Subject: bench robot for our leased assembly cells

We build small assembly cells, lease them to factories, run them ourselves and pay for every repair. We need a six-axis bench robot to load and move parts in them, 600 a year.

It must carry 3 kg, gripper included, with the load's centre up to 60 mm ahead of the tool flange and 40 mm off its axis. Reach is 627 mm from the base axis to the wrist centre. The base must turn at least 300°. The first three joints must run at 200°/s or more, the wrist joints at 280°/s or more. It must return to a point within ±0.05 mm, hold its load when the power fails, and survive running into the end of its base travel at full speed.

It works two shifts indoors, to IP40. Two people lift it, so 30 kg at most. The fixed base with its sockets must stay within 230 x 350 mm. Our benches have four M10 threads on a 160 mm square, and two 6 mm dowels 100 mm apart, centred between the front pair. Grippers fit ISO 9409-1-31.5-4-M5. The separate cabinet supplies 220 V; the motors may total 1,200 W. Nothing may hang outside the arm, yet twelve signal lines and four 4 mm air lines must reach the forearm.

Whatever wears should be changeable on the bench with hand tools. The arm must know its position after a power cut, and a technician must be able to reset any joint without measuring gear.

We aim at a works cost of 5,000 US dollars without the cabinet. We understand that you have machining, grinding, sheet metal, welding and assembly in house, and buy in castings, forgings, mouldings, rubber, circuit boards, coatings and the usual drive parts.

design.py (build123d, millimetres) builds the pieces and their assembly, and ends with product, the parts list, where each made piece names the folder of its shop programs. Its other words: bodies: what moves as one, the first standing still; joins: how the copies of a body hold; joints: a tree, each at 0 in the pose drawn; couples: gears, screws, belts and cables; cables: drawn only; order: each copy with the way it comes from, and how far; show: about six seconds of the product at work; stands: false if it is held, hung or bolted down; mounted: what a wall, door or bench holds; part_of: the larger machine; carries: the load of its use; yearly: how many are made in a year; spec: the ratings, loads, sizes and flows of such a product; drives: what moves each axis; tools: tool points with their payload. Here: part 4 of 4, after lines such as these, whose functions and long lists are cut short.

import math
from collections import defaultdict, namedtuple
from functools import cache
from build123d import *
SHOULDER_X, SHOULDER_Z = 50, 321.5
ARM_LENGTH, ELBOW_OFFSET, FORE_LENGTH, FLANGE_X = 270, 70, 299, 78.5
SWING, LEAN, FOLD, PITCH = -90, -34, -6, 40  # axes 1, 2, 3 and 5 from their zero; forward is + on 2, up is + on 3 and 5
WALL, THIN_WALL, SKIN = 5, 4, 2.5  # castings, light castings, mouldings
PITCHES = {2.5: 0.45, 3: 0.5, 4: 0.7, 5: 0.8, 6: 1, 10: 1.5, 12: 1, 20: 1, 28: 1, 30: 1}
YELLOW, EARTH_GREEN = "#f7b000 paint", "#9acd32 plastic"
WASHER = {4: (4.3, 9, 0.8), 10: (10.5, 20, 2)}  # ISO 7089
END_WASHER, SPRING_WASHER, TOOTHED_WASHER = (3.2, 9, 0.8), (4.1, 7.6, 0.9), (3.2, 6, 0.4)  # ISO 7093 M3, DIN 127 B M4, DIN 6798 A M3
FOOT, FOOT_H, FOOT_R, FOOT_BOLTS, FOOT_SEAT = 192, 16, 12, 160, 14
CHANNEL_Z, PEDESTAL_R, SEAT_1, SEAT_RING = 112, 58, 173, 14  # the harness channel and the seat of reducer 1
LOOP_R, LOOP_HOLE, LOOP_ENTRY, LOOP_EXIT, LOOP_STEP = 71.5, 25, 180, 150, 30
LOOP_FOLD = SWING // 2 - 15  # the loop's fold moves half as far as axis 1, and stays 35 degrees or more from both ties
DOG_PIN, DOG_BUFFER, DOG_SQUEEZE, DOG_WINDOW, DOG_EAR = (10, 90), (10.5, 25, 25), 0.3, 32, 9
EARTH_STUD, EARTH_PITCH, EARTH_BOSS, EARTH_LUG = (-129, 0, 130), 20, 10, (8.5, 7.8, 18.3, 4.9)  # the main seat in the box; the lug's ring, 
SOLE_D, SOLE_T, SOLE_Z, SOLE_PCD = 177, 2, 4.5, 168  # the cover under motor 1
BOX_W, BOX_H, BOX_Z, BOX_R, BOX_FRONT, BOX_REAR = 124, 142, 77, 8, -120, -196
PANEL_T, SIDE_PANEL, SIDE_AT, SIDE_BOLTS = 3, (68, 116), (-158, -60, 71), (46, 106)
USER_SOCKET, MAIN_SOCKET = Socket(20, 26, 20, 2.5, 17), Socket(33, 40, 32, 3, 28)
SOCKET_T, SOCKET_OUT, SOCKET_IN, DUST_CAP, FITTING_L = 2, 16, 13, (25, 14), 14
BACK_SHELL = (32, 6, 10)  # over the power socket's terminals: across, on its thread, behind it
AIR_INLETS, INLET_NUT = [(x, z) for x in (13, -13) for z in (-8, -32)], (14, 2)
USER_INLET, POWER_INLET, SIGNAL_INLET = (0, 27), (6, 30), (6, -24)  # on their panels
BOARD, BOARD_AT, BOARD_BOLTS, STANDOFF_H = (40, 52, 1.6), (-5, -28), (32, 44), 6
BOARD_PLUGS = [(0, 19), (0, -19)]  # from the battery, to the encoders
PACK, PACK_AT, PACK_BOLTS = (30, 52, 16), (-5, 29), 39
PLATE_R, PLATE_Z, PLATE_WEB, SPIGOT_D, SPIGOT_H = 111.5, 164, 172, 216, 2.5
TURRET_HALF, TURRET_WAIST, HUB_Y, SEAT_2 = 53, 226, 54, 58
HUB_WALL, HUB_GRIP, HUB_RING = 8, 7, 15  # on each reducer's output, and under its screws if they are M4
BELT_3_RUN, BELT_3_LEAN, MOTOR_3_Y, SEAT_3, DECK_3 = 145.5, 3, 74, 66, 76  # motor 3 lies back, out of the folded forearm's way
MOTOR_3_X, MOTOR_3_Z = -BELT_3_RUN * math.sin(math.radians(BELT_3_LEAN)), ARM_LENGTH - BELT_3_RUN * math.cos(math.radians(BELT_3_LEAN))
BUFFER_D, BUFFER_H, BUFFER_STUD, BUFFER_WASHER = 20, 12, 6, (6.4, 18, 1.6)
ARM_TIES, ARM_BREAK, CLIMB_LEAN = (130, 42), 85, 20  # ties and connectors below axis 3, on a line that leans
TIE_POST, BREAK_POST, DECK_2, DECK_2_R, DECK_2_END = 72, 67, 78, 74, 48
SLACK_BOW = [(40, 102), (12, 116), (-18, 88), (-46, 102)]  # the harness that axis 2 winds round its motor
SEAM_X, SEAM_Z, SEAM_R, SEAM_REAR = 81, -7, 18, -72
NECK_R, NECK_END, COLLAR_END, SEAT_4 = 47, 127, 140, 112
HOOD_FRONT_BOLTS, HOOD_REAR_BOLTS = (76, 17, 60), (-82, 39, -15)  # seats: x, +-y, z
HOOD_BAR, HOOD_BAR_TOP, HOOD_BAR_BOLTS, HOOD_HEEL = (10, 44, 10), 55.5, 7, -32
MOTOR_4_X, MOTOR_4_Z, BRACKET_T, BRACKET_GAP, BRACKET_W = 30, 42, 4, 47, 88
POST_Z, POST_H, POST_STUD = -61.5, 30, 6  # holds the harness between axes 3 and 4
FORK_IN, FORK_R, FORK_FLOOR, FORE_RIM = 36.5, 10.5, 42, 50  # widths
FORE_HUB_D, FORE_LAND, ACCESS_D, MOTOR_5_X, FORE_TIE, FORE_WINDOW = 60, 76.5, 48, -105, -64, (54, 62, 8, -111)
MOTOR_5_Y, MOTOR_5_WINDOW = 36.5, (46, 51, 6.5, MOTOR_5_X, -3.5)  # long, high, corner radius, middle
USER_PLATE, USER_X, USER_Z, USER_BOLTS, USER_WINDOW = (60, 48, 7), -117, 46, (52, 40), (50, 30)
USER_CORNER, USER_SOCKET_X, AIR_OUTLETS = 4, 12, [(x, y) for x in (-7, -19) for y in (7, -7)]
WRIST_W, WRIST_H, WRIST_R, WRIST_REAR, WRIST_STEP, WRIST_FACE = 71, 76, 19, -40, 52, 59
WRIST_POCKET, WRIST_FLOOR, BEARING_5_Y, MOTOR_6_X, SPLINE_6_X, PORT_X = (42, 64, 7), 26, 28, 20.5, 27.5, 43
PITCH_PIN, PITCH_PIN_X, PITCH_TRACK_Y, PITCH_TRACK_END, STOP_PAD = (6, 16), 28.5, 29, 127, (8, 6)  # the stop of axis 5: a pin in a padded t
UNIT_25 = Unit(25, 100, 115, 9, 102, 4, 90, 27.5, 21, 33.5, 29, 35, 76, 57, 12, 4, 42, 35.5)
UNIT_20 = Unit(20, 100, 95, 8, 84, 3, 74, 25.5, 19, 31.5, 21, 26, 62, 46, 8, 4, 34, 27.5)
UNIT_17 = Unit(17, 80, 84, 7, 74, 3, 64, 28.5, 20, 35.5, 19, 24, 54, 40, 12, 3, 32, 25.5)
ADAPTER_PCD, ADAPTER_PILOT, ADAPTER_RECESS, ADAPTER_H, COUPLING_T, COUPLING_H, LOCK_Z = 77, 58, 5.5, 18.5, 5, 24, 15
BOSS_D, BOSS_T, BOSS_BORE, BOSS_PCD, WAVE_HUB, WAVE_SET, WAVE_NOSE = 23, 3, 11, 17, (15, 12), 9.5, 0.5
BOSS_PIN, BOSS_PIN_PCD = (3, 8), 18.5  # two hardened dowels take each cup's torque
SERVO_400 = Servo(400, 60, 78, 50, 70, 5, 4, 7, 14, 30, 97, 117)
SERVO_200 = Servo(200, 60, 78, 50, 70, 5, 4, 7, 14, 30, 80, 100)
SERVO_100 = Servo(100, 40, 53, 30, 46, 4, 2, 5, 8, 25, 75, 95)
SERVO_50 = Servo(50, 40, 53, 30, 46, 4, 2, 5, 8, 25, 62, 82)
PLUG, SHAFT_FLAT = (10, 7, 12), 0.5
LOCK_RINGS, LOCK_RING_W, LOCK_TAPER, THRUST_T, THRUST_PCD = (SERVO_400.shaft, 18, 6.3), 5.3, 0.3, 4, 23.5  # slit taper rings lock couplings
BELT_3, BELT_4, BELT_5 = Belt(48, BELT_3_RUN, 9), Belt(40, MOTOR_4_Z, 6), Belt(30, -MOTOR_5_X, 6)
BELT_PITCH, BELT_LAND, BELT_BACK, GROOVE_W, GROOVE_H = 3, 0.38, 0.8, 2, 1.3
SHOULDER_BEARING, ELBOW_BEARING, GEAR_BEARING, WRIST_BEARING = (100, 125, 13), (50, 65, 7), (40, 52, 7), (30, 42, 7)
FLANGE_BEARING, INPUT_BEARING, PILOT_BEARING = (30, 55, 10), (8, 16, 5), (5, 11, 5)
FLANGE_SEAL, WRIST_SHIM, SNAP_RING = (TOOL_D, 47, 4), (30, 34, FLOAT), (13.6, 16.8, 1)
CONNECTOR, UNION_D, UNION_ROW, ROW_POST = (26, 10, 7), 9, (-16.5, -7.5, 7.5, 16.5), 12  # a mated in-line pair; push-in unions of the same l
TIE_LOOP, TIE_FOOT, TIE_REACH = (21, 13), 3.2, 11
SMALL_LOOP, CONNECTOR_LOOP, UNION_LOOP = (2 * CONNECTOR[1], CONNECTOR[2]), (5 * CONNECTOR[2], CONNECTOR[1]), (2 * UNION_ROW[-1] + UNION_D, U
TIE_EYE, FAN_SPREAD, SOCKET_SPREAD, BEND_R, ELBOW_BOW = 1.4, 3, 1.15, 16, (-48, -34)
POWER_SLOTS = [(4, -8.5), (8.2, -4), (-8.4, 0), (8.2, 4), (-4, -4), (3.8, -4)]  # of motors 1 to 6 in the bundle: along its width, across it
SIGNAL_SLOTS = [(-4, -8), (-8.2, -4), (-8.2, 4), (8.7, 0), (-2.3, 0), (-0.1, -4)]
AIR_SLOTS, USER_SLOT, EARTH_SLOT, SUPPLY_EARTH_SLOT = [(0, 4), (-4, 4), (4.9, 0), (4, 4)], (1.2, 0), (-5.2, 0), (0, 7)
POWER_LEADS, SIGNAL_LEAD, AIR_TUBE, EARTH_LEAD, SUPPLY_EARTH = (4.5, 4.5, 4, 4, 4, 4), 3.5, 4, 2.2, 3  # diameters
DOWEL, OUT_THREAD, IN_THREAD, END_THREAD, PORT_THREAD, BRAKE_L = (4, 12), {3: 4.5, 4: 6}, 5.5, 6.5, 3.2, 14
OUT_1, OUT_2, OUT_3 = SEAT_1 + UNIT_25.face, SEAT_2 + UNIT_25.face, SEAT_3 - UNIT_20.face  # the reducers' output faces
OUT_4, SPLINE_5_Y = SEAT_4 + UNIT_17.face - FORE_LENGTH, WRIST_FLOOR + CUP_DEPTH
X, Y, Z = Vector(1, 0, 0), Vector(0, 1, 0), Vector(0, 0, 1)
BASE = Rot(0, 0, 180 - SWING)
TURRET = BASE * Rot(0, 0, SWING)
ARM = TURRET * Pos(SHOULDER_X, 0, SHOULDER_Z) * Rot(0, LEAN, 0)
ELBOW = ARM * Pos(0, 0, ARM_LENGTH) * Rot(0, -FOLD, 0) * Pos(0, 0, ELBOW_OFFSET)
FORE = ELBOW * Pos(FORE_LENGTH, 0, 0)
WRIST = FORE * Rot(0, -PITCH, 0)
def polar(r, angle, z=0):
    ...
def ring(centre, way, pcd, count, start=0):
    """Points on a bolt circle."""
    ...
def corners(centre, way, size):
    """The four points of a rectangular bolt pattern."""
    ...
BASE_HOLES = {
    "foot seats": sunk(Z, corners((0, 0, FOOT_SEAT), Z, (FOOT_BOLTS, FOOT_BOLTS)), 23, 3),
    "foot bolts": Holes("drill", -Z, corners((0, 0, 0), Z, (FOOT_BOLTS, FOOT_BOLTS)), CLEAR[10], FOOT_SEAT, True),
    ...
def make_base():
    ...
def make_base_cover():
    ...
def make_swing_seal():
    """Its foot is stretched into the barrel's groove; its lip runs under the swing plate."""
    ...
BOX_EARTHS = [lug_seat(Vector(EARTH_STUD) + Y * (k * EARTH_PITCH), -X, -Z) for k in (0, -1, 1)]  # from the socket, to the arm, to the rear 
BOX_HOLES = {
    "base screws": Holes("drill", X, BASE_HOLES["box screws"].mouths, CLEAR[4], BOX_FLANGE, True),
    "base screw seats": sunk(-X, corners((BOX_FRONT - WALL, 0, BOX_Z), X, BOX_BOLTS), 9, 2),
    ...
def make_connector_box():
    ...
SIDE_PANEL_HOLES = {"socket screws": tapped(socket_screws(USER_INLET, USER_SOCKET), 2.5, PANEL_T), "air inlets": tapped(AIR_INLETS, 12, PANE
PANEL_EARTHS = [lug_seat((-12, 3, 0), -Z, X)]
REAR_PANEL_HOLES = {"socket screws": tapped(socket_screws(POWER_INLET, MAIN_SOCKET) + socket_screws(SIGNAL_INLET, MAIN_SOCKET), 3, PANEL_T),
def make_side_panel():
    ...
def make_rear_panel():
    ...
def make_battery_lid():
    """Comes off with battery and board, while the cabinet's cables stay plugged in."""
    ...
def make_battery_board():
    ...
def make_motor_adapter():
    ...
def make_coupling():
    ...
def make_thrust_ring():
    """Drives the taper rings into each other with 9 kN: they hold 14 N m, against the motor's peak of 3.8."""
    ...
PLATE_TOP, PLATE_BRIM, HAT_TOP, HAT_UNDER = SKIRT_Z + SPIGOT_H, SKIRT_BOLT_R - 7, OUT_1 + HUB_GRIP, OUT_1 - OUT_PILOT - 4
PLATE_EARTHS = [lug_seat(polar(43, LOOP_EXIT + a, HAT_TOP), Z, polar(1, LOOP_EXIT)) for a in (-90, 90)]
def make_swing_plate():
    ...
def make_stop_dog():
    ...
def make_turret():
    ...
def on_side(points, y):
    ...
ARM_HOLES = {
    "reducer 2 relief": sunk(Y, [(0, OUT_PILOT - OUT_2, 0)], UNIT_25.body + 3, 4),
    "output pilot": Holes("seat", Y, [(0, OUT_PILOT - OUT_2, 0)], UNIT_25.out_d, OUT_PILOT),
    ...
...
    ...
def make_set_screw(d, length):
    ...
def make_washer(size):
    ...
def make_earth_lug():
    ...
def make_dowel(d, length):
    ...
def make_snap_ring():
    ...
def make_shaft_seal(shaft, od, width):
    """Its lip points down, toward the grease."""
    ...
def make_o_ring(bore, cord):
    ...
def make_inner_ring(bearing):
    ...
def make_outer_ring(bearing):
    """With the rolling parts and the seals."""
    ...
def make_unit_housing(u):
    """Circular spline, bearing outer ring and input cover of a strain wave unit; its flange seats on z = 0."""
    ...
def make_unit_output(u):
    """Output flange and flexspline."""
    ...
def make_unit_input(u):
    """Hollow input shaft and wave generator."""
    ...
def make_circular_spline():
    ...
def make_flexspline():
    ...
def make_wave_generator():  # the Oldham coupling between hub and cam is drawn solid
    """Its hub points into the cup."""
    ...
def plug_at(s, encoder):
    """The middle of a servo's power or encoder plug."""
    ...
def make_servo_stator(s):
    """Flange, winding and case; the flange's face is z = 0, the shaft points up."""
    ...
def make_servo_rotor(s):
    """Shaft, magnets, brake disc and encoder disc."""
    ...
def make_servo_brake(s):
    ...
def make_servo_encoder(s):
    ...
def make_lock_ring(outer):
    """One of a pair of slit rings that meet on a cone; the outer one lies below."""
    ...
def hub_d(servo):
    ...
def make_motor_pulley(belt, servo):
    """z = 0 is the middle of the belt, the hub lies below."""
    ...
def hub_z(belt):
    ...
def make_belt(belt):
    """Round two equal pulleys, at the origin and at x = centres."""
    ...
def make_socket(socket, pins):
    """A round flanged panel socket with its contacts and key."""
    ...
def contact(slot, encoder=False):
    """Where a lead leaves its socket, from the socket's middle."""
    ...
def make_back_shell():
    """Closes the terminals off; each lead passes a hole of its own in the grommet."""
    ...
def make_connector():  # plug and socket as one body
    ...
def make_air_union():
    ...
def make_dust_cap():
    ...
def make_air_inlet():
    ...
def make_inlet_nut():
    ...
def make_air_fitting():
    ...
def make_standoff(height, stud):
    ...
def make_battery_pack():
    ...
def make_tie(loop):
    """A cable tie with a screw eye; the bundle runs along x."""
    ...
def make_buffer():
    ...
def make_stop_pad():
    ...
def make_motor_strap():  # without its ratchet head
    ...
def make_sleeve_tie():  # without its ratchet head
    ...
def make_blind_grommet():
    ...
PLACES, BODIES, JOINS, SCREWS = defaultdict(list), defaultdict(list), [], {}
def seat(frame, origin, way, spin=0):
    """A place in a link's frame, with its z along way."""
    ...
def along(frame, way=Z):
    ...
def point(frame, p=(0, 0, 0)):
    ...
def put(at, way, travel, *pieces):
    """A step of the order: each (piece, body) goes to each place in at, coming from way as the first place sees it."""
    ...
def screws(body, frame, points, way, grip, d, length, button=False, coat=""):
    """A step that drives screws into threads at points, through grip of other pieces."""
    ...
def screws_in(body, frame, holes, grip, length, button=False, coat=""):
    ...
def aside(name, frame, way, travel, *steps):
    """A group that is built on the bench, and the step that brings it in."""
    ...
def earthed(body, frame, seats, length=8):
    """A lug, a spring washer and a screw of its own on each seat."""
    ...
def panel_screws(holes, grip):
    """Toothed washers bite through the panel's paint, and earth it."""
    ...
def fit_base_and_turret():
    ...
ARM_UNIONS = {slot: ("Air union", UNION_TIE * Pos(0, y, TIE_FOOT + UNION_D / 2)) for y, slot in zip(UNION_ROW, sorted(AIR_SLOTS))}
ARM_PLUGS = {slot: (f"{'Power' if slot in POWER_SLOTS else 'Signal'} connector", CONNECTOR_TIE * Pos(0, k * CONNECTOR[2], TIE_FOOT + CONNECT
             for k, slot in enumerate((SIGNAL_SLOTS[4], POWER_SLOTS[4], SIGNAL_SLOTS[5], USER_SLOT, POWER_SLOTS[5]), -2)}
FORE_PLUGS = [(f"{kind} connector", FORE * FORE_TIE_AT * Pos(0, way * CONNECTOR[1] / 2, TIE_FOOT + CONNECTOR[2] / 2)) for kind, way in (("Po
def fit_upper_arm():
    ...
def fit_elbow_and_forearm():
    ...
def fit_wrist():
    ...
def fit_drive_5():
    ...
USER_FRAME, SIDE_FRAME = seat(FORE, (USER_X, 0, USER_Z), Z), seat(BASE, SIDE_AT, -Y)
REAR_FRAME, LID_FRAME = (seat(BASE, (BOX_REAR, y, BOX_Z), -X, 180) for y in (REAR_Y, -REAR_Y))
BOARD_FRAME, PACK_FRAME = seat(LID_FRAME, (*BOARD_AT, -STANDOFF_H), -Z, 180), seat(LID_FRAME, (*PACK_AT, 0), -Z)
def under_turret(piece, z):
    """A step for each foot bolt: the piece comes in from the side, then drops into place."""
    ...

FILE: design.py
def fit_connectors_and_covers():
    socket = USER_FRAME * Pos(USER_SOCKET_X, 0, USER_PLATE[2])
    posts = corners((*BOARD_AT, 0), Z, BOARD_BOLTS)
    return [
        *aside("user plate", USER_FRAME, Z, 30,
               put(USER_FRAME, Z, 10, ("User plate", "forearm")),
               put(socket, Z, 20, ("User socket", "forearm")),
               screws_in("forearm", USER_FRAME, USER_PLATE_HOLES["socket screws"], SOCKET_T, 6),
               put(socket * Pos(0, 0, SOCKET_OUT), Z, 20, ("Dust cap", "forearm")),
               put([seat(USER_FRAME, (*p, 0), -Z) for p in AIR_OUTLETS], Z, 10, ("Air fitting", "forearm")),
               put([seat(USER_FRAME, (*p, USER_PLATE[2]), Z) for p in AIR_OUTLETS], Z, 10, ("Port plug", "forearm"))),
        screws_in("forearm", FORE, FORE_HOLES["user plate screws"], USER_PLATE[2], 12, True, "painted"),
        put(BASE, -X, 20, ("Connector box", "base")),
        screws_in("base", BASE, BASE_HOLES["box screws"], WALL, 12),
        *earthed("base", BASE, BOX_EARTHS[:1], 16),
        *earthed("base", BASE, BOX_EARTHS[1:]),
        *aside("side panel", SIDE_FRAME, Z, 30,
               put(SIDE_FRAME, Z, 10, ("Side panel", "base")),
               put(SIDE_FRAME * Pos(*USER_INLET, PANEL_T), Z, 20, ("User socket", "base")),
               screws_in("base", SIDE_FRAME, SIDE_PANEL_HOLES["socket screws"], SOCKET_T, 6),
               put(SIDE_FRAME * Pos(*USER_INLET, PANEL_T + SOCKET_OUT), Z, 20, ("Dust cap", "base")),
               put([SIDE_FRAME * Pos(*p, PANEL_T) for p in AIR_INLETS], Z, 20, ("Air inlet", "base")),
               put([seat(SIDE_FRAME, (*p, 0), -Z) for p in AIR_INLETS], Z, 20, ("Inlet nut", "base"))),
        *panel_screws(BOX_HOLES["side panel screws"], PANEL_T),
        *aside("rear panel", REAR_FRAME, Z, 40,
               put(REAR_FRAME, Z, 10, ("Rear panel", "base")),
               put(REAR_FRAME * Pos(*POWER_INLET, PANEL_T), Z, 20, ("Power socket", "base")),
               put(REAR_FRAME * Pos(*SIGNAL_INLET, PANEL_T), Z, 20, ("Encoder socket", "base")),
               screws_in("base", REAR_FRAME, REAR_PANEL_HOLES["socket screws"], SOCKET_T, 6, True),
               put(REAR_FRAME * Pos(*POWER_INLET, PANEL_T - SOCKET_IN), -Z, 20, ("Back shell", "base")),
               *earthed("base", REAR_FRAME, PANEL_EARTHS, 6)),
        *panel_screws(BOX_HOLES["rear panel screws"], PANEL_T),
        *aside("battery lid", LID_FRAME, Z, 40,
               put(LID_FRAME, Z, 10, ("Battery lid", "base")),
               put([seat(LID_FRAME, p, -Z) for p in posts], Z, 10, ("Standoff", "base")),
               put(BOARD_FRAME, Z, 10, ("Battery board", "base")),
               screws("base", LID_FRAME, posts, -Z, STANDOFF_H + BOARD[2], 3, 6, True),
               put(PACK_FRAME, Z, 10, ("Battery pack", "base")),
               screws("base", PACK_FRAME, ring((0, 0, 0), Z, PACK_BOLTS, 2), Z, PANEL_T, 3, 6, True)),
        *panel_screws(BOX_HOLES["battery lid screws"], PANEL_T),
        put(ARM, -Y, 40, ("Right arm cover", "upper arm")),
        screws_in("upper arm", ARM, ARM_HOLES["cover screws"], SKIN, 8),
        put(ARM, Y, 40, ("Left arm cover", "upper arm")),
        screws_in("upper arm", ARM, CHEEK_HOLES["cover screws"], SKIN, 8),
        {"put": put(ELBOW, Z, 0, ("Elbow hood", "elbow"))["put"], "path": [along(ELBOW, Vector(-6.5, 0, 3)), along(ELBOW, Z * 130)]},  # down behind the earth screws, then forward
        screws_in("elbow", ELBOW, ELBOW_HOLES["hood screws"], SEAM_REAR - HOOD_REAR_BOLTS[0], 16),
        screws_in("elbow", ELBOW, HOOD_BAR_HOLES["hood screws"], HOOD_FRONT_BOLTS[2] - HOOD_BAR_TOP, 12, coat="painted"),
        put(FORE, -Y, 30, ("Forearm cover", "forearm")),
        screws_in("forearm", FORE, FORE_HOLES["right cover screws"], SKIN, 8, True, "painted"),
        put(FORE * Rot(180, 0, 0), -Y, 30, ("Forearm cover", "forearm")),
        screws_in("forearm", FORE, FORE_HOLES["left cover screws"], SKIN, 8, True, "painted"),
        put(BASE * Pos(0, 0, SOLE_Z - SOLE_T), -Z, 10, ("Base cover", "base")),
        *panel_screws(BASE_HOLES["cover screws"], SOLE_T),
        *under_turret("Washer M10", FOOT_SEAT),
        *under_turret("Foot bolt", FOOT_SEAT + WASHER[10][2]),
    ]


ORDER = fit_base_and_turret() + fit_upper_arm() + fit_elbow_and_forearm() + fit_wrist() + fit_drive_5() + fit_connectors_and_covers()


# ================================================================ harness
def via(body, frame, *points, wide=None):
    """Corners of a cable's way; wide is how the flat bundle lies as it arrives."""
    return [(body, (frame * Pos(p)).position, wide and Vector(along(frame, wide))) for p in points]


def trunk():
    """The bundle's corners, stretch by stretch: a rolling loop round axis 1, up the turret, a slack bow above axis 2, along axis 3, and a slack bow before axis 4."""
    lift = TIE_FOOT + TIE_LOOP[1] / 2
    r, low, high, tray = LOOP_R / polar(1, LOOP_STEP / 2).X, CHANNEL_Z + lift, PLATE_WEB - lift, TIE_POST + lift
    over, (back, under) = SHOULDER_Z + SERVO_400.side / 2 + 7.5, ELBOW_BOW
    loop = [("base", a, low) for a in range(LOOP_ENTRY, LOOP_FOLD - 1, -LOOP_STEP)] + [("base", LOOP_FOLD, high)]
    loop += [("turret", a, high) for a in range(LOOP_FOLD + LOOP_STEP, LOOP_EXIT + SWING + 1, LOOP_STEP)]
    return [
        via("base", BASE, (BOX_FRONT + 12, 0, BOX_Z), (-r, 0, BOX_Z), wide=Z)
        + [corner for body, a, z in loop for corner in via(body, BASE, polar(r, a, z), wide=polar(1, a))] + via("turret", TURRET, polar(r, LOOP_EXIT, HAT_TOP + 3)),
        via("turret", TURRET, (-24, 14, 240)) + via("turret", TURRET, (3, 4, 280), wide=Y),
        via("turret", TURRET, (3, 4, over), (SHOULDER_X, 4, over), wide=Y) + via("turret", TURRET, (SHOULDER_X, 92, over), wide=X)
        + via("upper arm", ARM, (SLACK_BOW[0][0], 92, 59), *on_side(SLACK_BOW, tray))
        + via("upper arm", ARM, climb(ARM_TIES[0] + 10, tray), climb(ARM_TIES[0] - 6, tray), wide=CLIMB_ACROSS),
        via("upper arm", ARM, climb(ARM_TIES[1] + 7.5, tray), climb(0, tray), wide=CLIMB_ACROSS) + via("elbow", ELBOW, elbow_axis(0), wide=X),
        via("elbow", ELBOW, (0, 0, under), (back, 0, under)),
        via("elbow", ELBOW, (back, 0, 0)) + via("forearm", FORE, (OUT_4 + HUB_WALL + 11, 0, 0), wide=Z),
    ]


def strand(way, u, v):
    """The corners of the strand that lies u along the bundle's width and v across it."""
    legs = [(b[1] - a[1]).normalized() for a, b in zip(way, way[1:])]
    wide, out = way[0][2], []
    for (body, at, given), inward, onward in zip(way, legs[:1] + legs, legs + legs[-1:]):
        if given:
            wide = given * math.copysign(1, given.dot(wide))
        wide, mitre = (wide - inward * wide.dot(inward)).normalized(), (inward + onward).normalized()
        off = wide * u + inward.cross(wide) * v
        out.append((body, at + off - inward * (off.dot(mitre) / inward.dot(mitre)), None))
        wide -= mitre * (2 * wide.dot(mitre))
    return out


def cable(d, finish, way):
    """A cable that rounds each corner of its way."""
    legs = [b[1] - a[1] for a, b in zip(way, way[1:])]
    turns = [0, *(max(math.tan(math.radians(a.get_angle(b)) / 2), 0.01) for a, b in zip(legs, legs[1:])), 0]
    through = [(way[0][0], way[0][1], legs[0].normalized())]
    for k in range(1, len(legs)):
        back = turns[k] * min(BEND_R, legs[k - 1].length / (turns[k - 1] + turns[k]), legs[k].length / (turns[k] + turns[k + 1]))
        for leg, sign in ((legs[k - 1].normalized(), -1), (legs[k].normalized(), 1)):
            at = way[k][1] + leg * (sign * back)
            if min((at - through[-1][1]).length, (at - way[-1][1]).length) > 2:
                through.append((way[k][0], at, leg))
    through.append((way[-1][0], way[-1][1], legs[-1].normalized()))
    return {"d": d, "finish": finish, "through": [[body, [round(v, 2) for v in at], [round(v, 3) for v in leg]] for body, at, leg in through]}


def harness():
    stretches = trunk()

    def lay(slot, first, last):
        """A strand's corners along some stretches of the bundle."""
        start, end = (len(sum(stretches[:k], [])) for k in (first, last + 1))
        return strand(sum(stretches, []), *slot)[start:end]

    def run(slot, last):
        """From its place in the fan inside the connector box."""
        return via("base", BASE, (BOX_FRONT - 8, -FAN_SPREAD * slot[1], BOX_Z + FAN_SPREAD * slot[0])) + lay(slot, 0, last)

    def inlet(frame, at, depth=SOCKET_IN):
        return via("base", frame, *(Vector(at) + Z * (PANEL_T - depth - z) for z in (0, 18)))

    def to_plug(body, s, copy, encoder, way, lead):
        """The last straight into a servo's plug, from way as the servo sees it."""
        end = plug_at(s, encoder) + way * (abs(way.dot(Vector(PLUG[1], PLUG[0], PLUG[2]))) / 2)
        return via(body, PLACES[f"Servo {s.watts} W stator"][copy], end + way * lead, end)

    def to_connector(body, at, way):
        return via(body, at, *(X * (way * (CONNECTOR[0] / 2 + lead)) for lead in (5, 0)))

    def to_lug(body, frame, at, lead=8):
        return via(body, frame * at.location, *((EARTH_LUG[2] + x, 0, EARTH_LUG[3] / 2) for x in (lead, 0)))

    def further(way, by):
        """A way that ends further along its last leg."""
        return way[:-1] + [(way[-1][0], way[-1][1] + (way[-1][1] - way[-2][1]).normalized() * by, None)]

    def to_break(slot):
        return run(slot, 2) + to_connector("upper arm", (ARM_PLUGS | ARM_UNIONS)[slot][1], 1)

    def leave(slot, x, *points):
        """Through reducer 4, straight on as far as x, and from there by the points."""
        return lay(slot, 5, 5)[:1] + via("forearm", FORE, (x, -slot[1], slot[0]), *points)

    def from_break(slot, *onward):
        return to_connector("upper arm", (ARM_PLUGS | ARM_UNIONS)[slot][1], -1)[::-1] + lay(slot, 3, 4) + leave(slot, *onward)

    cables, tray = [], FORE_RIM + TIE_FOOT + SMALL_LOOP[1] / 2
    for encoder, socket, finish, slots in ((False, POWER_INLET, "orange plastic", POWER_SLOTS), (True, SIGNAL_INLET, "green plastic", SIGNAL_SLOTS)):
        k, sizes, plug_6 = -1 if encoder else 1, [SIGNAL_LEAD] * 6 if encoder else POWER_LEADS, FORE_PLUGS[encoder][1]
        ways = [
            via("base", BASE, (BOX_FRONT, 26, BOX_Z - 20 + 10 * k)) + to_plug("base", SERVO_400, 0, encoder, X, 25),
            run(slots[1], 1) + via("turret", TURRET, (12, 8 + 6 * k, SHOULDER_Z - 5 * k - 10)) + to_plug("turret", SERVO_400, 1, encoder, Z, 50 - 9 * k),
            further(run(slots[2], 2), 11) + to_plug("upper arm", SERVO_200, 0, encoder, -Z, 66 + 10 * k),
            further(run(slots[3], 2) + via("upper arm", ARM, *(climb(ARM_BREAK + s, TIE_POST + 8 - 2 * k, -25) for s in (16, -16))) + lay(slots[3], 3, 3), 3 * k - 24)
            + via("elbow", ELBOW, (-8, 24 - 3 * k, 6 * k - 42)) + to_plug("elbow", SERVO_100, 0, encoder, -Y, 30),
            to_break(slots[4]),
            to_break(slots[5]),
        ]
        cables += [cable(d, finish, inlet(REAR_FRAME, Vector(socket) + contact(slot, encoder)) + way) for way, slot, d in zip(ways, slots, sizes)]
        bow = via("forearm", FORE, (-8 - k, tray - 1, 25 + 2 * k), (26 + 2 * k, tray - 2, 22 + 2 * k), (26 + 2 * k, tray - 2, -3 - 2 * k), (0, tray - 2, -3 - 2 * k))
        cables += [cable(sizes[-1], finish, way) for way in (
            from_break(slots[4], -139) + to_plug("forearm", SERVO_50, 1, encoder, -Y, 22 + 8 * k),
            from_break(slots[5], -140, (-132, tray, 2 + 2 * k)) + to_connector("forearm", plug_6, 1),
            to_connector("forearm", plug_6, -1)[::-1] + bow + via("wrist", WRIST, (4, 22.5, k), (-13, 22.5, 3 * k)) + to_plug("wrist", SERVO_50, 0, encoder, Z, 14 - 9 * k))]
    for at, slot, (x, y) in zip(AIR_INLETS, AIR_SLOTS, AIR_OUTLETS):
        outlet = from_break(slot, -139 - slot[0]) + via("forearm", USER_FRAME, (x, y, -FITTING_L - 3.5), (x, y, -FITTING_L))
        cables += [cable(AIR_TUBE, "blue plastic", way) for way in (inlet(SIDE_FRAME, at, FITTING_L) + to_break(slot), outlet)]
    user = from_break(USER_SLOT, -142, (-133, 0, 26), (USER_X + USER_SOCKET_X, 0, 26), (USER_X + USER_SOCKET_X, 0, USER_Z + USER_PLATE[2] - SOCKET_IN))
    cables += [cable(SIGNAL_LEAD, "grey plastic", way) for way in (inlet(SIDE_FRAME, USER_INLET) + to_break(USER_SLOT), user)]
    supply = inlet(REAR_FRAME, Vector(POWER_INLET) + contact(SUPPLY_EARTH_SLOT)) + to_lug("base", BASE, BOX_EARTHS[0], 11)
    cables.append(cable(SUPPLY_EARTH, EARTH_GREEN, supply))
    cables += [cable(EARTH_LEAD, EARTH_GREEN, way) for way in (
        to_lug("base", BASE, BOX_EARTHS[2])[::-1] + via("base", BASE, (BOX_REAR + 34, 10, BOX_Z + 3)) + to_lug("base", REAR_FRAME, PANEL_EARTHS[0]),
        to_lug("base", BASE, BOX_EARTHS[1], 45)[::-1] + lay(EARTH_SLOT, 0, 0) + to_lug("turret", TURRET, PLATE_EARTHS[0]),
        to_lug("turret", TURRET, PLATE_EARTHS[1], 12)[::-1] + lay(EARTH_SLOT, 1, 2) + to_lug("upper arm", ARM, CHEEK_EARTHS[0], 5),
        to_lug("upper arm", ARM, CHEEK_EARTHS[1], 5)[::-1] + lay(EARTH_SLOT, 3, 4) + via("elbow", ELBOW, (ELBOW_BOW[0], 12, 6)) + to_lug("elbow", ELBOW, ELBOW_EARTHS[0], 10),
        to_lug("elbow", ELBOW, ELBOW_EARTHS[1], 12)[::-1] + leave(EARTH_SLOT, -142, (-130, tray - 8, 20)) + to_lug("forearm", FORE, FORE_EARTHS[0]),
        to_lug("forearm", FORE, FORE_EARTHS[1], 4)[::-1] + via("forearm", FORE, (-18, tray - 4, -18), (-4, tray - 4, -5))
        + via("wrist", WRIST, (-3, 23, -6), (-16, 23, -9), (WRIST_REAR - 4, 23, -9), (WRIST_REAR - 4, 20, 20), (WRIST_REAR - 4, -12, 28)) + to_lug("wrist", WRIST, WRIST_EARTHS[0], 5))]
    for k, finish in ((-1, "red plastic"), (1, "black plastic")):
        feed, out = (via("base", BOARD_FRAME, (x + k, y, BOARD[2]), (x + k, y, rise)) for (x, y), rise in zip(BOARD_PLUGS, (16, 20)))
        cables.append(cable(1.2, finish, via("base", PACK_FRAME, (k, 15, PACK[2]), (k, 15, 22)) + feed[::-1]))
        cables.append(cable(1.2, finish, out + inlet(REAR_FRAME, (SIGNAL_INLET[0] + k + 4, SIGNAL_INLET[1]))[::-1]))
    return cables


# ================================================================ parts list
def made(material, finish, *names):
    return {name: {"folder": name.lower().replace(" ", "_"), "material": material, "finish": finish} for name in names}


def bought(name, material, finish, grams, threads=(), **more):
    return {"bought": name, "material": material, "finish": finish, "grams": grams, **({"threads": list(threads)} if threads else {}), **more}


def threads(d, starts, run, male=False):
    return [{"male": male, "d": d, "pitch": PITCHES[d], "from": list(Vector(p)), "to": list(Vector(p) + run)} for p in starts]


def hub_threads(d, z, bore, hub):
    return [t for way in (X, Y) for t in threads(d, [Z * z + way * (bore / 2)], way * ((hub - bore) / 2))]


def servo_pieces(s, torque, grams):
    name = f"AC servo motor {s.watts} W, 220 V, {torque} N m, 3000 rpm (6000 at most), {s.side} mm frame, shaft seal, 24 V spring brake, 17-bit absolute encoder"
    parts = (("stator", "aluminium", "black paint", 0.65), ("rotor", "steel", "bright steel", 0.2), ("brake", "steel", "grey steel", 0.1), ("encoder", "PA6-GF30", "#b02020 plastic", 0.05))
    end = {"rotor": threads(3, [Z * s.reach], Z * -END_THREAD)} if s is SERVO_50 else {}
    return {f"Servo {s.watts} W {part}": bought(name, material, finish, round(share * grams), end.get(part, ())) for part, material, finish, share in parts}


def unit_pieces(u, torque, grams):
    name = f"strain wave reducer, sealed hollow unit size {u.size} with crossed roller bearing, output spigot{' and motor flange' * (u is UNIT_25)}, {u.ratio} to 1, {torque} N m"
    adapter = threads(4, ring(Z * -u.depth, Z, ADAPTER_PCD, 4), Z * 8) if u is UNIT_25 else ()
    return {
        f"Reducer {u.size} housing": bought(name, "alloy steel", "grey steel", round(0.58 * grams), adapter),
        f"Reducer {u.size} output": bought(name, "bearing steel", "bright steel", round(0.28 * grams), threads(u.out_bolt, ring(Z * u.face, Z, u.out_pcd, u.out_count), Z * -OUT_THREAD[u.out_bolt])),
        f"Reducer {u.size} input": bought(name, "alloy steel", "bright steel", round(0.14 * grams), threads(3, ring(Z * -u.end, Z, u.in_pcd, 6), Z * IN_THREAD)),
    }


def cup_pieces(n, ratio, torque):
    name = f"strain wave reducer, cup set size 14 with dowel holes, inward Oldham hub and bore 8, {ratio} to 1, {torque} N m"
    return {
        f"Circular spline {n}": bought(name, "cast iron", "grey steel", 40),
        f"Flexspline {n}": bought(name, "alloy steel", "bright steel", 20),
        f"Wave generator {n}": bought(name, "bearing steel", "bright steel", 42, hub_threads(3, -WAVE_SET, SERVO_50.shaft, WAVE_HUB[0])),
    }


def bearing_pieces(piece, kind, size, grams):
    name = f"{kind} {size[0]} x {size[1]} x {size[2]}"
    return {f"{piece} outer ring": bought(name, "bearing steel", "ground steel", 0.6 * grams), f"{piece} inner ring": bought(name, "bearing steel", "ground steel", 0.4 * grams)}


def belt_pieces(n, belt, s, grams):
    length = BELT_PITCH * belt.teeth + 2 * belt.centres
    return {
        f"Belt {n}": bought(f"timing belt HTD 3M, {belt.width} wide, endless, {length} long", "rubber", "black rubber", round(length * belt.width / 450, 1), flexible=True),
        f"Motor pulley {n}": bought(f"timing pulley HTD 3M, {belt.teeth} teeth, {belt.width} mm belt, bore {s.shaft}", "aluminium 6061", "aluminium", grams, hub_threads(4, hub_z(belt), s.shaft, hub_d(s))),
    }


def standoff(height, stud, material, finish, grams):
    both = threads(3, ORIGIN, Z * -stud, True) + threads(3, [Z * height], Z * -min(height - 1, POST_STUD))
    return bought(f"male-female hexagon standoff M3 x {height} + {stud}", material, finish, grams, both)


ORIGIN = [(0, 0, 0)]

PIECES = {
    **made("aluminium A356", YELLOW, "Base", "Connector box", "Swing plate", "Turret", "Upper arm", "Support cheek", "Elbow housing", "Elbow hood", "Forearm"),
    **made("ABS V0", YELLOW, "Right arm cover", "Left arm cover", "Forearm cover", "Wrist cap"),
    **made("aluminium 6061-T6", YELLOW, "Roll collar", "User plate", "Wrist housing"),
    **made("aluminium 6061-T6", "aluminium", "Motor adapter", "Reducer pulley 3", "Reducer pulley 4", "Reducer pulley 5", "Hood bar"),
    **made("aluminium 5052-H32", "black paint", "Side panel", "Rear panel", "Battery lid", "Base cover"),
    **made("steel C45", "blackened steel", "Coupling", "Thrust ring", "Shoulder stub", "Elbow stub", "Wrist stub", "Gear case", "Gear cap", "Input shaft",
           "Output ring", "Tool flange", "Clamp nut", "Stop dog"),
    **made("mild steel S235", "zinc steel", "Motor plate 3", "Motor plate 5", "Motor bracket"),
    **made("rubber NBR", "black rubber", "Swing seal", "Roll seal"),
    **made("stainless steel 304", "bright steel", "Cable sleeve"),
    **made("acetal (POM)", "white plastic", "Lead bush"),
    **made("FR4", "green plastic", "Battery board"),
    **servo_pieces(SERVO_400, 1.27, 1500), **servo_pieces(SERVO_200, 0.64, 1150), **servo_pieces(SERVO_100, 0.32, 620), **servo_pieces(SERVO_50, 0.16, 500),
    **unit_pieces(UNIT_25, 67, 1440), **unit_pieces(UNIT_20, 40, 890), **unit_pieces(UNIT_17, 22, 630),
    **cup_pieces(5, 80, 7.8), **cup_pieces(6, 50, 5.4),  # each runs in 5.5 g of grease, its case closed with liquid gasket, neither drawn
    **belt_pieces(3, BELT_3, SERVO_200, 60), **belt_pieces(4, BELT_4, SERVO_100, 34), **belt_pieces(5, BELT_5, SERVO_50, 20),
    **bearing_pieces("Shoulder bearing", "sealed ball bearing 6820-2RS C3,", SHOULDER_BEARING, 310),
    **bearing_pieces("Elbow bearing", "sealed ball bearing 6810-2RS C3,", ELBOW_BEARING, 50),
    **bearing_pieces("Gear bearing", "sealed ball bearing 6808-2RS C3,", GEAR_BEARING, 30),
    **bearing_pieces("Wrist bearing", "sealed ball bearing 6806-2RS C3,", WRIST_BEARING, 24),
    **bearing_pieces("Output bearing", "crossed roller bearing", FLANGE_BEARING, 120),
    **{f"{name} bearing {part} ring": {"bought": f"BEARING {number}"} for name, number in (("Input", 688), ("Pilot", 685)) for part in ("outer", "inner")},  # all sealed (2RS)
    "Adapter seal": {"bought": "ORING 55x1.5"},
    "Flange seal": bought("rotary shaft seal {} x {} x {}, NBR lip without spring".format(*FLANGE_SEAL), "rubber NBR", "black rubber", 3),
    "Wrist shim": bought("precision shim ring {} x {} x {}, from a set in steps of 0.05".format(*WRIST_SHIM), "spring steel", "bright steel", 0.8),
    "Snap ring": bought("snap ring for a 16 mm bore, even section, 1 thick", "spring steel", "blackened steel", 0.5, flexible=True),
    **{f"{part} lock ring": bought("pair of slit cone clamp rings {} x {} x {}".format(*LOCK_RINGS), "spring steel", "bright steel", 2.2) for part in ("Outer", "Inner")},
    "Flexspline pin": bought("hardened dowel pin ISO8734 {} x {}".format(*BOSS_PIN), "bearing steel", "ground steel", 0.4),
    "Pitch stop pin": bought("hardened dowel pin ISO8735 {} x {}".format(*PITCH_PIN), "bearing steel", "ground steel", 3.2),  # without its puller thread
    "Dog pin": bought("hardened dowel pin ISO8734 {} x {}".format(*DOG_PIN), "bearing steel", "ground steel", 55),
    "Dog buffer": bought("polyurethane die spring ISO 10069, 95 Shore A, {} x {} x {}".format(*DOG_BUFFER), "TPU", "red rubber", 12),
    "Blind grommet": bought("blind grommet for a 48 mm hole", "rubber EPDM", "black rubber", 6),
    "Buffer": bought(f"polyurethane stop buffer {BUFFER_D} x {BUFFER_H}, 90 Shore A, with M6 stud", "TPU", "black rubber", 9, threads(6, ORIGIN, Z * -BUFFER_STUD, True)),
    "Stop pad": bought("self-adhesive polyurethane bumper {} x {}, 90 Shore A".format(*STOP_PAD), "TPU", "black rubber", 0.35),
    "Harness tie": bought("cable tie 4.8 wide with screw eye, 150 long", "PA6", "white plastic", 1.2),
    "Lead tie": bought("cable tie 4.8 wide with screw eye, 100 long", "PA6", "white plastic", 0.9),
    "Connector tie": bought("cable tie 4.8 wide with screw eye, 200 long", "PA6", "white plastic", 1.5),
    "Union tie": bought("cable tie 4.8 wide with screw eye, 220 long", "PA6", "white plastic", 1.6),
    "Power connector": bought("latching in-line connector pair, 6 poles, 3 mm pitch, 250 V 5 A", "PA6", "black plastic", 3),
    "Signal connector": bought("latching in-line connector pair, 12 poles, 1.25 mm pitch, 50 V 1 A", "PA6", "white plastic", 2),
    "Air union": bought("straight push-in union, 4 mm tube, 10 bar", "acetal (POM)", "black plastic", 3),
    "Back shell": bought("insulating back shell M28x1 with wire grommet, for a size 32 socket", "PA6", "black plastic", 6, threads(28, ORIGIN, Z * BACK_SHELL[1])),
    "Motor strap": bought("cable tie 3.6 x 300, nylon, 180 N", "PA6", "white plastic", 1.3, flexible=True),
    "Sleeve tie": bought("cable tie 2.5 x 100, nylon, 80 N", "PA6", "white plastic", 0.2, flexible=True),
    "Earth lug": bought("insulated crimp cable lug for an M4 screw, 1.5 to 2.5 mm2", "copper, tinned", "tin", 0.8),
    "Power socket": bought("round flange socket size 32, 32 pins, 250 V 10 A", "zinc", "nickel", 70, threads(28, [Z * -SOCKET_IN], Z * BACK_SHELL[1], True)),
    "Encoder socket": bought("round flange socket size 32, 26 pins, 50 V 3 A", "zinc", "nickel", 65),
    "User socket": bought("round flange socket size 20, 12 pins, 50 V 3 A", "zinc", "nickel", 22, threads(20, [Z * SOCKET_OUT], Z * (3 - DUST_CAP[1]), True)),
    "Dust cap": bought("screw cap M20x1 for a size 20 socket", "aluminium", "aluminium", 9, threads(20, ORIGIN, Z * (3 - DUST_CAP[1]))),
    "Air inlet": bought("bulkhead push-in fitting M12x1, 4 mm tube, 10 bar", "brass", "nickel", 14, threads(12, ORIGIN, Z * -FITTING_L, True)),
    "Inlet nut": bought("bulkhead fitting's lock nut M12x1, 14 across flats", "brass", "nickel", 1, threads(12, ORIGIN, Z * INLET_NUT[1])),
    "Air fitting": bought("round push-in fitting M5, 4 mm tube, 10 bar", "brass", "nickel", 4, threads(5, ORIGIN, Z * -PORT_THREAD, True)),
    "Port plug": bought("blanking plug M5 with seal", "brass", YELLOW, 2, threads(5, ORIGIN, Z * -PORT_THREAD, True)),
    "Battery pack": bought("lithium primary battery pack 3.6 V, 2 x ER14505, fused, with lead", "ABS", "#5a3fa0 plastic", 45),
    "Standoff": standoff(STANDOFF_H, PANEL_T, "brass", "brass", 1.2),
    "Harness post": standoff(POST_H, POST_STUD, "steel", "zinc steel", 6.2),
    "Connector post": standoff(ROW_POST, POST_STUD, "steel", "zinc steel", 2.5),
    # The foot bolts are ISO 4762 M10 x 35; what goes into the bench is left off
    "Foot bolt": bought("socket cap screw M10, drawn as far as the bench's face", "steel", "zinc steel", 30, threads(10, ORIGIN, Z * -(FOOT_SEAT + WASHER[10][2]), True), hosted=True),
    "Grease plug": {"bought": "ISO4762 M4x6", "finish": "zinc steel"},
    "Dowel": {"bought": "ISO2338 {}x{}".format(*DOWEL)},
    "End washer": bought("large or penny washer ISO7093 M3, 9 x 0.8, zinc steel", "steel", "zinc steel", 0.35),
    "Spring washer": bought("spring lock washer M4, DIN 127 B, 4.1 x 7.6 x 0.9", "spring steel", "zinc steel", 0.2),
    "Toothed washer": bought("serrated lock washer M3, DIN 6798 A, 3.2 x 6 x 0.4", "spring steel", "zinc steel", 0.05),  # drawn flat
    "Buffer washer": bought("large or penny washer ISO7093 M6, 18 x 1.6, zinc steel", "steel", "zinc steel", 2.8),
    **{f"Washer M{d}": {"bought": f"ISO7089 M{d}"} for d in WASHER},
    **{f"Set screw {size}": {"bought": f"ISO4026 {size}"} for size in ("M3x4", "M4x6")},
    **SCREWS,
}
PIECES["Tool flange"]["threads"] = threads(NUT_THREAD, [Z * TOOL_END], Z * (TOOL_RELIEF[1] - TOOL_END), True)
PIECES["Clamp nut"]["threads"] = threads(NUT_THREAD, [Z * NUT_LOW], Z * -NUT_LOW)


def copies(name, shape):
    return [at * shape for at in PLACES[name]]


if __name__ == "__main__":
    assembly = Compound(children=[
        *copies("Base", make_base()),  # Base
        *copies("Connector box", make_connector_box()),  # Connector box
        *copies("Swing plate", make_swing_plate()),  # Swing plate
        *copies("Turret", make_turret()),  # Turret
        *copies("Upper arm", make_upper_arm()),  # Upper arm
        *copies("Support cheek", make_support_cheek()),  # Support cheek
        *copies("Elbow housing", make_elbow_housing()),  # Elbow housing
        *copies("Elbow hood", make_elbow_hood()),  # Elbow hood
        *copies("Forearm", make_forearm()),  # Forearm
        *copies("Right arm cover", make_right_arm_cover()),  # Right arm cover
        *copies("Left arm cover", make_left_arm_cover()),  # Left arm cover
        *copies("Forearm cover", make_forearm_cover()),  # Forearm cover
        *copies("Wrist cap", make_wrist_cap()),  # Wrist cap
        *copies("Roll collar", make_roll_collar()),  # Roll collar
        *copies("User plate", make_user_plate()),  # User plate
        *copies("Wrist housing", make_wrist_housing()),  # Wrist housing
        *copies("Motor adapter", make_motor_adapter()),  # Motor adapter
        *copies("Reducer pulley 3", make_reducer_pulley_3()),  # Reducer pulley 3
        *copies("Reducer pulley 4", make_reducer_pulley_4()),  # Reducer pulley 4
        *copies("Reducer pulley 5", make_reducer_pulley_5()),  # Reducer pulley 5
        *copies("Gear cap", make_gear_cap()),  # Gear cap
        *copies("Hood bar", make_hood_bar()),  # Hood bar
        *copies("Side panel", make_side_panel()),  # Side panel
        *copies("Rear panel", make_rear_panel()),  # Rear panel
        *copies("Battery lid", make_battery_lid()),  # Battery lid
        *copies("Base cover", make_base_cover()),  # Base cover
        *copies("Coupling", make_coupling()),  # Coupling
        *copies("Shoulder stub", make_shoulder_stub()),  # Shoulder stub
        *copies("Elbow stub", make_elbow_stub()),  # Elbow stub
        *copies("Wrist stub", make_wrist_stub()),  # Wrist stub
        *copies("Gear case", make_gear_case()),  # Gear case
        *copies("Input shaft", make_input_shaft()),  # Input shaft
        *copies("Output ring", make_output_ring()),  # Output ring
        *copies("Tool flange", make_tool_flange()),  # Tool flange
        *copies("Motor plate 3", make_motor_plate_3()),  # Motor plate 3
        *copies("Motor plate 5", make_motor_plate_5()),  # Motor plate 5
        *copies("Motor bracket", make_motor_bracket()),  # Motor bracket
        *copies("Clamp nut", make_clamp_nut()),  # Clamp nut
        *copies("Thrust ring", make_thrust_ring()),  # Thrust ring
        *copies("Stop dog", make_stop_dog()),  # Stop dog
        *copies("Cable sleeve", make_cable_sleeve()),  # Cable sleeve
        *copies("Battery board", make_battery_board()),  # Battery board
        *copies("Servo 400 W stator", make_servo_stator(SERVO_400)),  # Servo 400 W stator
        *copies("Servo 400 W rotor", make_servo_rotor(SERVO_400)),  # Servo 400 W rotor
        *copies("Servo 400 W brake", make_servo_brake(SERVO_400)),  # Servo 400 W brake
        *copies("Servo 400 W encoder", make_servo_encoder(SERVO_400)),  # Servo 400 W encoder
        *copies("Servo 200 W stator", make_servo_stator(SERVO_200)),  # Servo 200 W stator
        *copies("Servo 200 W rotor", make_servo_rotor(SERVO_200)),  # Servo 200 W rotor
        *copies("Servo 200 W brake", make_servo_brake(SERVO_200)),  # Servo 200 W brake
        *copies("Servo 200 W encoder", make_servo_encoder(SERVO_200)),  # Servo 200 W encoder
        *copies("Servo 100 W stator", make_servo_stator(SERVO_100)),  # Servo 100 W stator
        *copies("Servo 100 W rotor", make_servo_rotor(SERVO_100)),  # Servo 100 W rotor
        *copies("Servo 100 W brake", make_servo_brake(SERVO_100)),  # Servo 100 W brake
        *copies("Servo 100 W encoder", make_servo_encoder(SERVO_100)),  # Servo 100 W encoder
        *copies("Servo 50 W stator", make_servo_stator(SERVO_50)),  # Servo 50 W stator
        *copies("Servo 50 W rotor", make_servo_rotor(SERVO_50)),  # Servo 50 W rotor
        *copies("Servo 50 W brake", make_servo_brake(SERVO_50)),  # Servo 50 W brake
        *copies("Servo 50 W encoder", make_servo_encoder(SERVO_50)),  # Servo 50 W encoder
        *copies("Reducer 25 housing", make_unit_housing(UNIT_25)),  # Reducer 25 housing
        *copies("Reducer 25 output", make_unit_output(UNIT_25)),  # Reducer 25 output
        *copies("Reducer 25 input", make_unit_input(UNIT_25)),  # Reducer 25 input
        *copies("Reducer 20 housing", make_unit_housing(UNIT_20)),  # Reducer 20 housing
        *copies("Reducer 20 output", make_unit_output(UNIT_20)),  # Reducer 20 output
        *copies("Reducer 20 input", make_unit_input(UNIT_20)),  # Reducer 20 input
        *copies("Reducer 17 housing", make_unit_housing(UNIT_17)),  # Reducer 17 housing
        *copies("Reducer 17 output", make_unit_output(UNIT_17)),  # Reducer 17 output
        *copies("Reducer 17 input", make_unit_input(UNIT_17)),  # Reducer 17 input
        *copies("Circular spline 5", make_circular_spline()),  # Circular spline 5
        *copies("Flexspline 5", make_flexspline()),  # Flexspline 5
        *copies("Wave generator 5", make_wave_generator()),  # Wave generator 5
        *copies("Circular spline 6", make_circular_spline()),  # Circular spline 6
        *copies("Flexspline 6", make_flexspline()),  # Flexspline 6
        *copies("Wave generator 6", make_wave_generator()),  # Wave generator 6
        *copies("Belt 3", make_belt(BELT_3)),  # Belt 3
        *copies("Motor pulley 3", make_motor_pulley(BELT_3, SERVO_200)),  # Motor pulley 3
        *copies("Belt 4", make_belt(BELT_4)),  # Belt 4
        *copies("Motor pulley 4", make_motor_pulley(BELT_4, SERVO_100)),  # Motor pulley 4
        *copies("Belt 5", make_belt(BELT_5)),  # Belt 5
        *copies("Motor pulley 5", make_motor_pulley(BELT_5, SERVO_50)),  # Motor pulley 5
        *copies("Shoulder bearing outer ring", make_outer_ring(SHOULDER_BEARING)),  # Shoulder bearing outer ring
        *copies("Shoulder bearing inner ring", make_inner_ring(SHOULDER_BEARING)),  # Shoulder bearing inner ring
        *copies("Elbow bearing outer ring", make_outer_ring(ELBOW_BEARING)),  # Elbow bearing outer ring
        *copies("Elbow bearing inner ring", make_inner_ring(ELBOW_BEARING)),  # Elbow bearing inner ring
        *copies("Gear bearing outer ring", make_outer_ring(GEAR_BEARING)),  # Gear bearing outer ring
        *copies("Gear bearing inner ring", make_inner_ring(GEAR_BEARING)),  # Gear bearing inner ring
        *copies("Output bearing outer ring", make_outer_ring(FLANGE_BEARING)),  # Output bearing outer ring
        *copies("Output bearing inner ring", make_inner_ring(FLANGE_BEARING)),  # Output bearing inner ring
        *copies("Wrist bearing outer ring", make_outer_ring(WRIST_BEARING)),  # Wrist bearing outer ring
        *copies("Wrist bearing inner ring", make_inner_ring(WRIST_BEARING)),  # Wrist bearing inner ring
        *copies("Input bearing outer ring", make_outer_ring(INPUT_BEARING)),  # Input bearing outer ring
        *copies("Input bearing inner ring", make_inner_ring(INPUT_BEARING)),  # Input bearing inner ring
        *copies("Pilot bearing outer ring", make_outer_ring(PILOT_BEARING)),  # Pilot bearing outer ring
        *copies("Pilot bearing inner ring", make_inner_ring(PILOT_BEARING)),  # Pilot bearing inner ring
        *copies("Adapter seal", make_o_ring(55, 1.5)),  # Adapter seal
        *copies("Flange seal", make_shaft_seal(*FLANGE_SEAL)),  # Flange seal
        *copies("Roll seal", make_roll_seal()),  # Roll seal
        *copies("Blind grommet", make_blind_grommet()),  # Blind grommet
        *copies("Lead bush", make_lead_bush()),  # Lead bush
        *copies("Buffer", make_buffer()),  # Buffer
        *copies("Stop pad", make_stop_pad()),  # Stop pad
        *copies("Swing seal", make_swing_seal()),  # Swing seal
        *copies("Motor strap", make_motor_strap()),  # Motor strap
        *copies("Sleeve tie", make_sleeve_tie()),  # Sleeve tie
        *copies("Earth lug", make_earth_lug()),  # Earth lug
        *copies("Outer lock ring", make_lock_ring(True)),  # Outer lock ring
        *copies("Inner lock ring", make_lock_ring(False)),  # Inner lock ring
        *copies("Wrist shim", make_washer(WRIST_SHIM)),  # Wrist shim
        *copies("Snap ring", make_snap_ring()),  # Snap ring
        *copies("Harness tie", make_tie(TIE_LOOP)),  # Harness tie
        *copies("Lead tie", make_tie(SMALL_LOOP)),  # Lead tie
        *copies("Connector tie", make_tie(CONNECTOR_LOOP)),  # Connector tie
        *copies("Union tie", make_tie(UNION_LOOP)),  # Union tie
        *copies("Connector post", make_standoff(ROW_POST, POST_STUD)),  # Connector post
        *copies("Power connector", make_connector()),  # Power connector
        *copies("Signal connector", make_connector()),  # Signal connector
        *copies("Air union", make_air_union()),  # Air union
        *copies("Back shell", make_back_shell()),  # Back shell
        *copies("Power socket", make_socket(MAIN_SOCKET, (22, 10))),  # Power socket
        *copies("Encoder socket", make_socket(MAIN_SOCKET, (18, 8))),  # Encoder socket
        *copies("User socket", make_socket(USER_SOCKET, (9, 3))),  # User socket
        *copies("Dust cap", make_dust_cap()),  # Dust cap
        *copies("Air inlet", make_air_inlet()),  # Air inlet
        *copies("Air fitting", make_air_fitting()),  # Air fitting
        *copies("Port plug", make_screw(5, PORT_THREAD)),  # Port plug
        *copies("Battery pack", make_battery_pack()),  # Battery pack
        *copies("Inlet nut", make_inlet_nut()),  # Inlet nut
        *copies("Standoff", make_standoff(STANDOFF_H, PANEL_T)),  # Standoff
        *copies("Harness post", make_standoff(POST_H, POST_STUD)),  # Harness post
        *copies("End washer", make_washer(END_WASHER)),  # End washer
        *copies("Spring washer", make_washer(SPRING_WASHER)),  # Spring washer
        *copies("Toothed washer", make_washer(TOOTHED_WASHER)),  # Toothed washer
        *copies("Buffer washer", make_washer(BUFFER_WASHER)),  # Buffer washer
        *copies("Foot bolt", make_screw(10, FOOT_SEAT + WASHER[10][2])),  # Foot bolt
        *copies("Dowel", make_dowel(*DOWEL)),  # Dowel
        *copies("Flexspline pin", make_dowel(*BOSS_PIN)),  # Flexspline pin
        *copies("Pitch stop pin", make_dowel(*PITCH_PIN)),  # Pitch stop pin
        *copies("Dog pin", make_dowel(*DOG_PIN)),  # Dog pin
        *copies("Dog buffer", make_washer(DOG_BUFFER)),  # Dog buffer
        *copies("Washer M4", make_washer(WASHER[4])),  # Washer M4
        *copies("Washer M10", make_washer(WASHER[10])),  # Washer M10
        *copies("Set screw M3x4", make_set_screw(3, 4)),  # Set screw M3x4
        *copies("Set screw M4x6", make_set_screw(4, 6)),  # Set screw M4x6
        *copies("Grease plug", make_screw(4, 6)),  # Grease plug
        *copies("Bright screw M3x20", make_screw(3, 20)),  # Bright screw M3x20
        *copies("Button screw M3x6", make_screw(3, 6, True)),  # Button screw M3x6
        *copies("Button screw M3x8", make_screw(3, 8, True)),  # Button screw M3x8
        *copies("Painted button screw M3x8", make_screw(3, 8, True)),  # Painted button screw M3x8
        *copies("Painted button screw M3x12", make_screw(3, 12, True)),  # Painted button screw M3x12
        *copies("Painted screw M4x6", make_screw(4, 6)),  # Painted screw M4x6
        *copies("Painted screw M4x12", make_screw(4, 12)),  # Painted screw M4x12
        *copies("Screw M2.5x6", make_screw(2.5, 6)),  # Screw M2.5x6
        *copies("Screw M2.5x10", make_screw(2.5, 10)),  # Screw M2.5x10
        *copies("Screw M3x6", make_screw(3, 6)),  # Screw M3x6
        *copies("Screw M3x8", make_screw(3, 8)),  # Screw M3x8
        *copies("Screw M3x10", make_screw(3, 10)),  # Screw M3x10
        *copies("Screw M3x12", make_screw(3, 12)),  # Screw M3x12
        *copies("Screw M3x16", make_screw(3, 16)),  # Screw M3x16
        *copies("Screw M3x20", make_screw(3, 20)),  # Screw M3x20
        *copies("Screw M3x35", make_screw(3, 35)),  # Screw M3x35
        *copies("Screw M4x6", make_screw(4, 6)),  # Screw M4x6
        *copies("Screw M4x8", make_screw(4, 8)),  # Screw M4x8
        *copies("Screw M4x10", make_screw(4, 10)),  # Screw M4x10
        *copies("Screw M4x12", make_screw(4, 12)),  # Screw M4x12
        *copies("Screw M4x16", make_screw(4, 16)),  # Screw M4x16
        *copies("Screw M4x20", make_screw(4, 20)),  # Screw M4x20
        *copies("Screw M4x25", make_screw(4, 25)),  # Screw M4x25
        *copies("Screw M5x12", make_screw(5, 12)),  # Screw M5x12
        *copies("Screw M5x16", make_screw(5, 16)),  # Screw M5x16
    ])


def hinge(name, on, moves, frame, origin, way, span=None, posed=0):
    return {"name": name, "type": "hinge", "on": on, "moves": moves, "at": point(frame, origin), "axis": along(frame, way), **({"range": [a - posed for a in span]} if span else {})}


def geared(follows, axis, ratio, fast, slow):
    return {"follows": follows, "drive": f"axis {axis}", "ratio": -ratio, "between": [fast, slow], "unit": True}


def belted(n, pulley):
    return {"follows": f"motor {n}", "drive": f"reducer {n}", "between": [f"Motor pulley {n}-1", pulley], "belt": f"Belt {n}-1"}


def drive(axis, s, copy, rated, peak, speed):
    return {"joint": f"axis {axis}", "by": [f"Servo {s.watts} W {part}-{copy}" for part in ("stator", "rotor")], "rated": rated, "peak": peak, "speed": speed, "brake": True}


def move(seconds, *angles):
    return {"move": {f"axis {n}": a - posed for n, (a, posed) in enumerate(zip(angles, (SWING, LEAN, FOLD, 0, PITCH, 0)), 1)}, "seconds": seconds}


product = {
    "name": "Six-axis bench robot, 3 kg",
    "yearly": 600,
    "pieces": PIECES,
    "bodies": dict(BODIES),
    "joins": JOINS,
    "joints": [  # the ranges are the controller's; the buffers of axes 1, 2, 3 and 5 meet 0.5 to 3 degrees past them
        hinge("axis 1", "base", "turret", BASE, Z * OUT_1, Z, (-167, 167), SWING),
        hinge("axis 2", "turret", "upper arm", ARM, Y * -OUT_2, Y, (-90, 130), LEAN),
        hinge("axis 3", "upper arm", "elbow", ELBOW, elbow_axis(-OUT_3), -Y, (-75, 105), FOLD),
        hinge("axis 4", "elbow", "forearm", FORE, X * OUT_4, X, (-180, 180)),
        hinge("axis 5", "forearm", "wrist", FORE, Y * -WRIST_FLOOR, -Y, (-110, 110), PITCH),
        hinge("axis 6", "wrist", "flange", WRIST, X * WRIST_FACE, X, (-360, 360)),
        hinge("motor 1", "base", "rotor 1", BASE, Z * SEAT_1, Z),
        hinge("motor 2", "turret", "rotor 2", ARM, Y * -SEAT_2, Y),
        hinge("reducer 3", "upper arm", "input 3", ELBOW, elbow_axis(-SEAT_3), -Y),
        hinge("motor 3", "upper arm", "rotor 3", ARM, (MOTOR_3_X, -MOTOR_3_Y, MOTOR_3_Z), -Y),
        hinge("reducer 4", "elbow", "input 4", ELBOW, X * SEAT_4, X),
        hinge("motor 4", "elbow", "rotor 4", ELBOW, (MOTOR_4_X, 0, MOTOR_4_Z), X),
        hinge("reducer 5", "forearm", "input 5", FORE, Y * -SPLINE_5_Y, -Y),
        hinge("motor 5", "forearm", "rotor 5", FORE, (MOTOR_5_X, -MOTOR_5_Y, 0), -Y),
        hinge("motor 6", "wrist", "rotor 6", WRIST, X * MOTOR_6_X, X),
    ],
    "couples": [
        geared("motor 1", 1, UNIT_25.ratio, "Reducer 25 input-1", "Reducer 25 output-1"),
        geared("motor 2", 2, UNIT_25.ratio, "Reducer 25 input-2", "Reducer 25 output-2"),
        geared("reducer 3", 3, UNIT_20.ratio, "Reducer 20 input-1", "Reducer 20 output-1"),
        geared("reducer 4", 4, UNIT_17.ratio, "Reducer 17 input-1", "Reducer 17 output-1"),
        geared("reducer 5", 5, 80, "Wave generator 5-1", "Flexspline 5-1"),
        geared("motor 6", 6, 50, "Wave generator 6-1", "Flexspline 6-1"),
        belted(3, "Reducer pulley 3-1"),
        belted(4, "Reducer pulley 4-1"),
        belted(5, "Reducer pulley 5-1"),
    ],
    "drives": [
        drive(1, SERVO_400, 1, 67, 157, 200),  # held to what the stop dog can take
        drive(2, SERVO_400, 2, 67, 157, 230),
        drive(3, SERVO_200, 1, 40, 82, 250),
        drive(4, SERVO_100, 1, 16, 43, 320),
        drive(5, SERVO_50, 2, 7.8, 23, 320),
        drive(6, SERVO_50, 1, 5.4, 16, 420),
    ],
    "tools": [{"on": "Tool flange-1", "at": point(WRIST, X * FLANGE_X), "payload_kg": 3}],
    # The six servo drivers with their breaker, the fused brake outputs and the two-channel stop circuit are in the cabinet; a stop cuts the drivers and drops the brakes.
    # 220 V three-phase from drivers 1 to 6, by the power socket: 2.8 A (8.4 peak) to motors 1 and 2, 1.6 A (4.8) to 3, 1.1 A (3.3) to 4, 5 and 6.
    # 24 V from brake outputs 1 to 6, by the power socket: 0.3 A each, with one common return; 18 phases, 7 brake pins, 6 motor earths and the frame's earth take its 32 pins.
    # Inside the castings each line is a taped bunch of thin-wall ETFE cores, without a jacket; ten lines fill 48% of the cable sleeve.
    # One orange line takes phases, earth and a 0.2 mm2 brake pair to each motor: 600 V cores of 0.75 mm2 (1.45 across) to motors 1 and 2, of 0.5 mm2 (1.3) to the others.
    # 5 V, 0.15 A each and a serial pair from encoder inputs 1 to 6, by the encoder socket: one green line to each encoder, three pairs of 0.14 mm2 (0.8 across) in a braided screen.
    # 3.6 V, 0.6 mA from the battery pack through the battery board (red and black leads) to the green lines' battery pair at the encoder socket.
    # 24 V, 1 A and signals for the tool: the grey line between the user sockets, twelve cores of 0.14 mm2. Air, 6 bar: four blue tubes.
    # Earth: 2.5 mm2 from the power socket to the lug that is screwed through the box into the base; from the box 1.5 mm2 to the rear panel, and from lug to lug
    # across each joint to swing plate, support cheek, elbow, forearm and wrist (0.03 ohm in all). Lug seats and threads are masked from the paint.
    "cables": harness(),
    "order": ORDER,
    "show": [
        move(1.2, -85, 25, -5, 0, -60, 0),
        move(0.6, -85, 48, -12, 0, -30, 0),
        move(0.6, -85, 15, 0, 0, -75, 0),
        move(1.7, 85, 15, 20, 90, -60, 180),
        move(0.8, 85, 48, -12, 0, -30, 90),
        move(0.6, 85, 10, 0, 0, -80, 90),
        move(1.7, SWING, LEAN, FOLD, 0, PITCH, 0),
    ],
    "carries": [{"on": ["Tool flange-1"], "newtons": 30}],
    "stands": False,
    "mounted": ["Base-1"],
    "part_of": "robot work cell",
    "spec": {"grams": 27000, "volts": 220, "watts": 1200, "ip": 40, "mates": [["Tool flange-1", "PCD 31.5"], ["Base-1", "holes 160"]]},
}
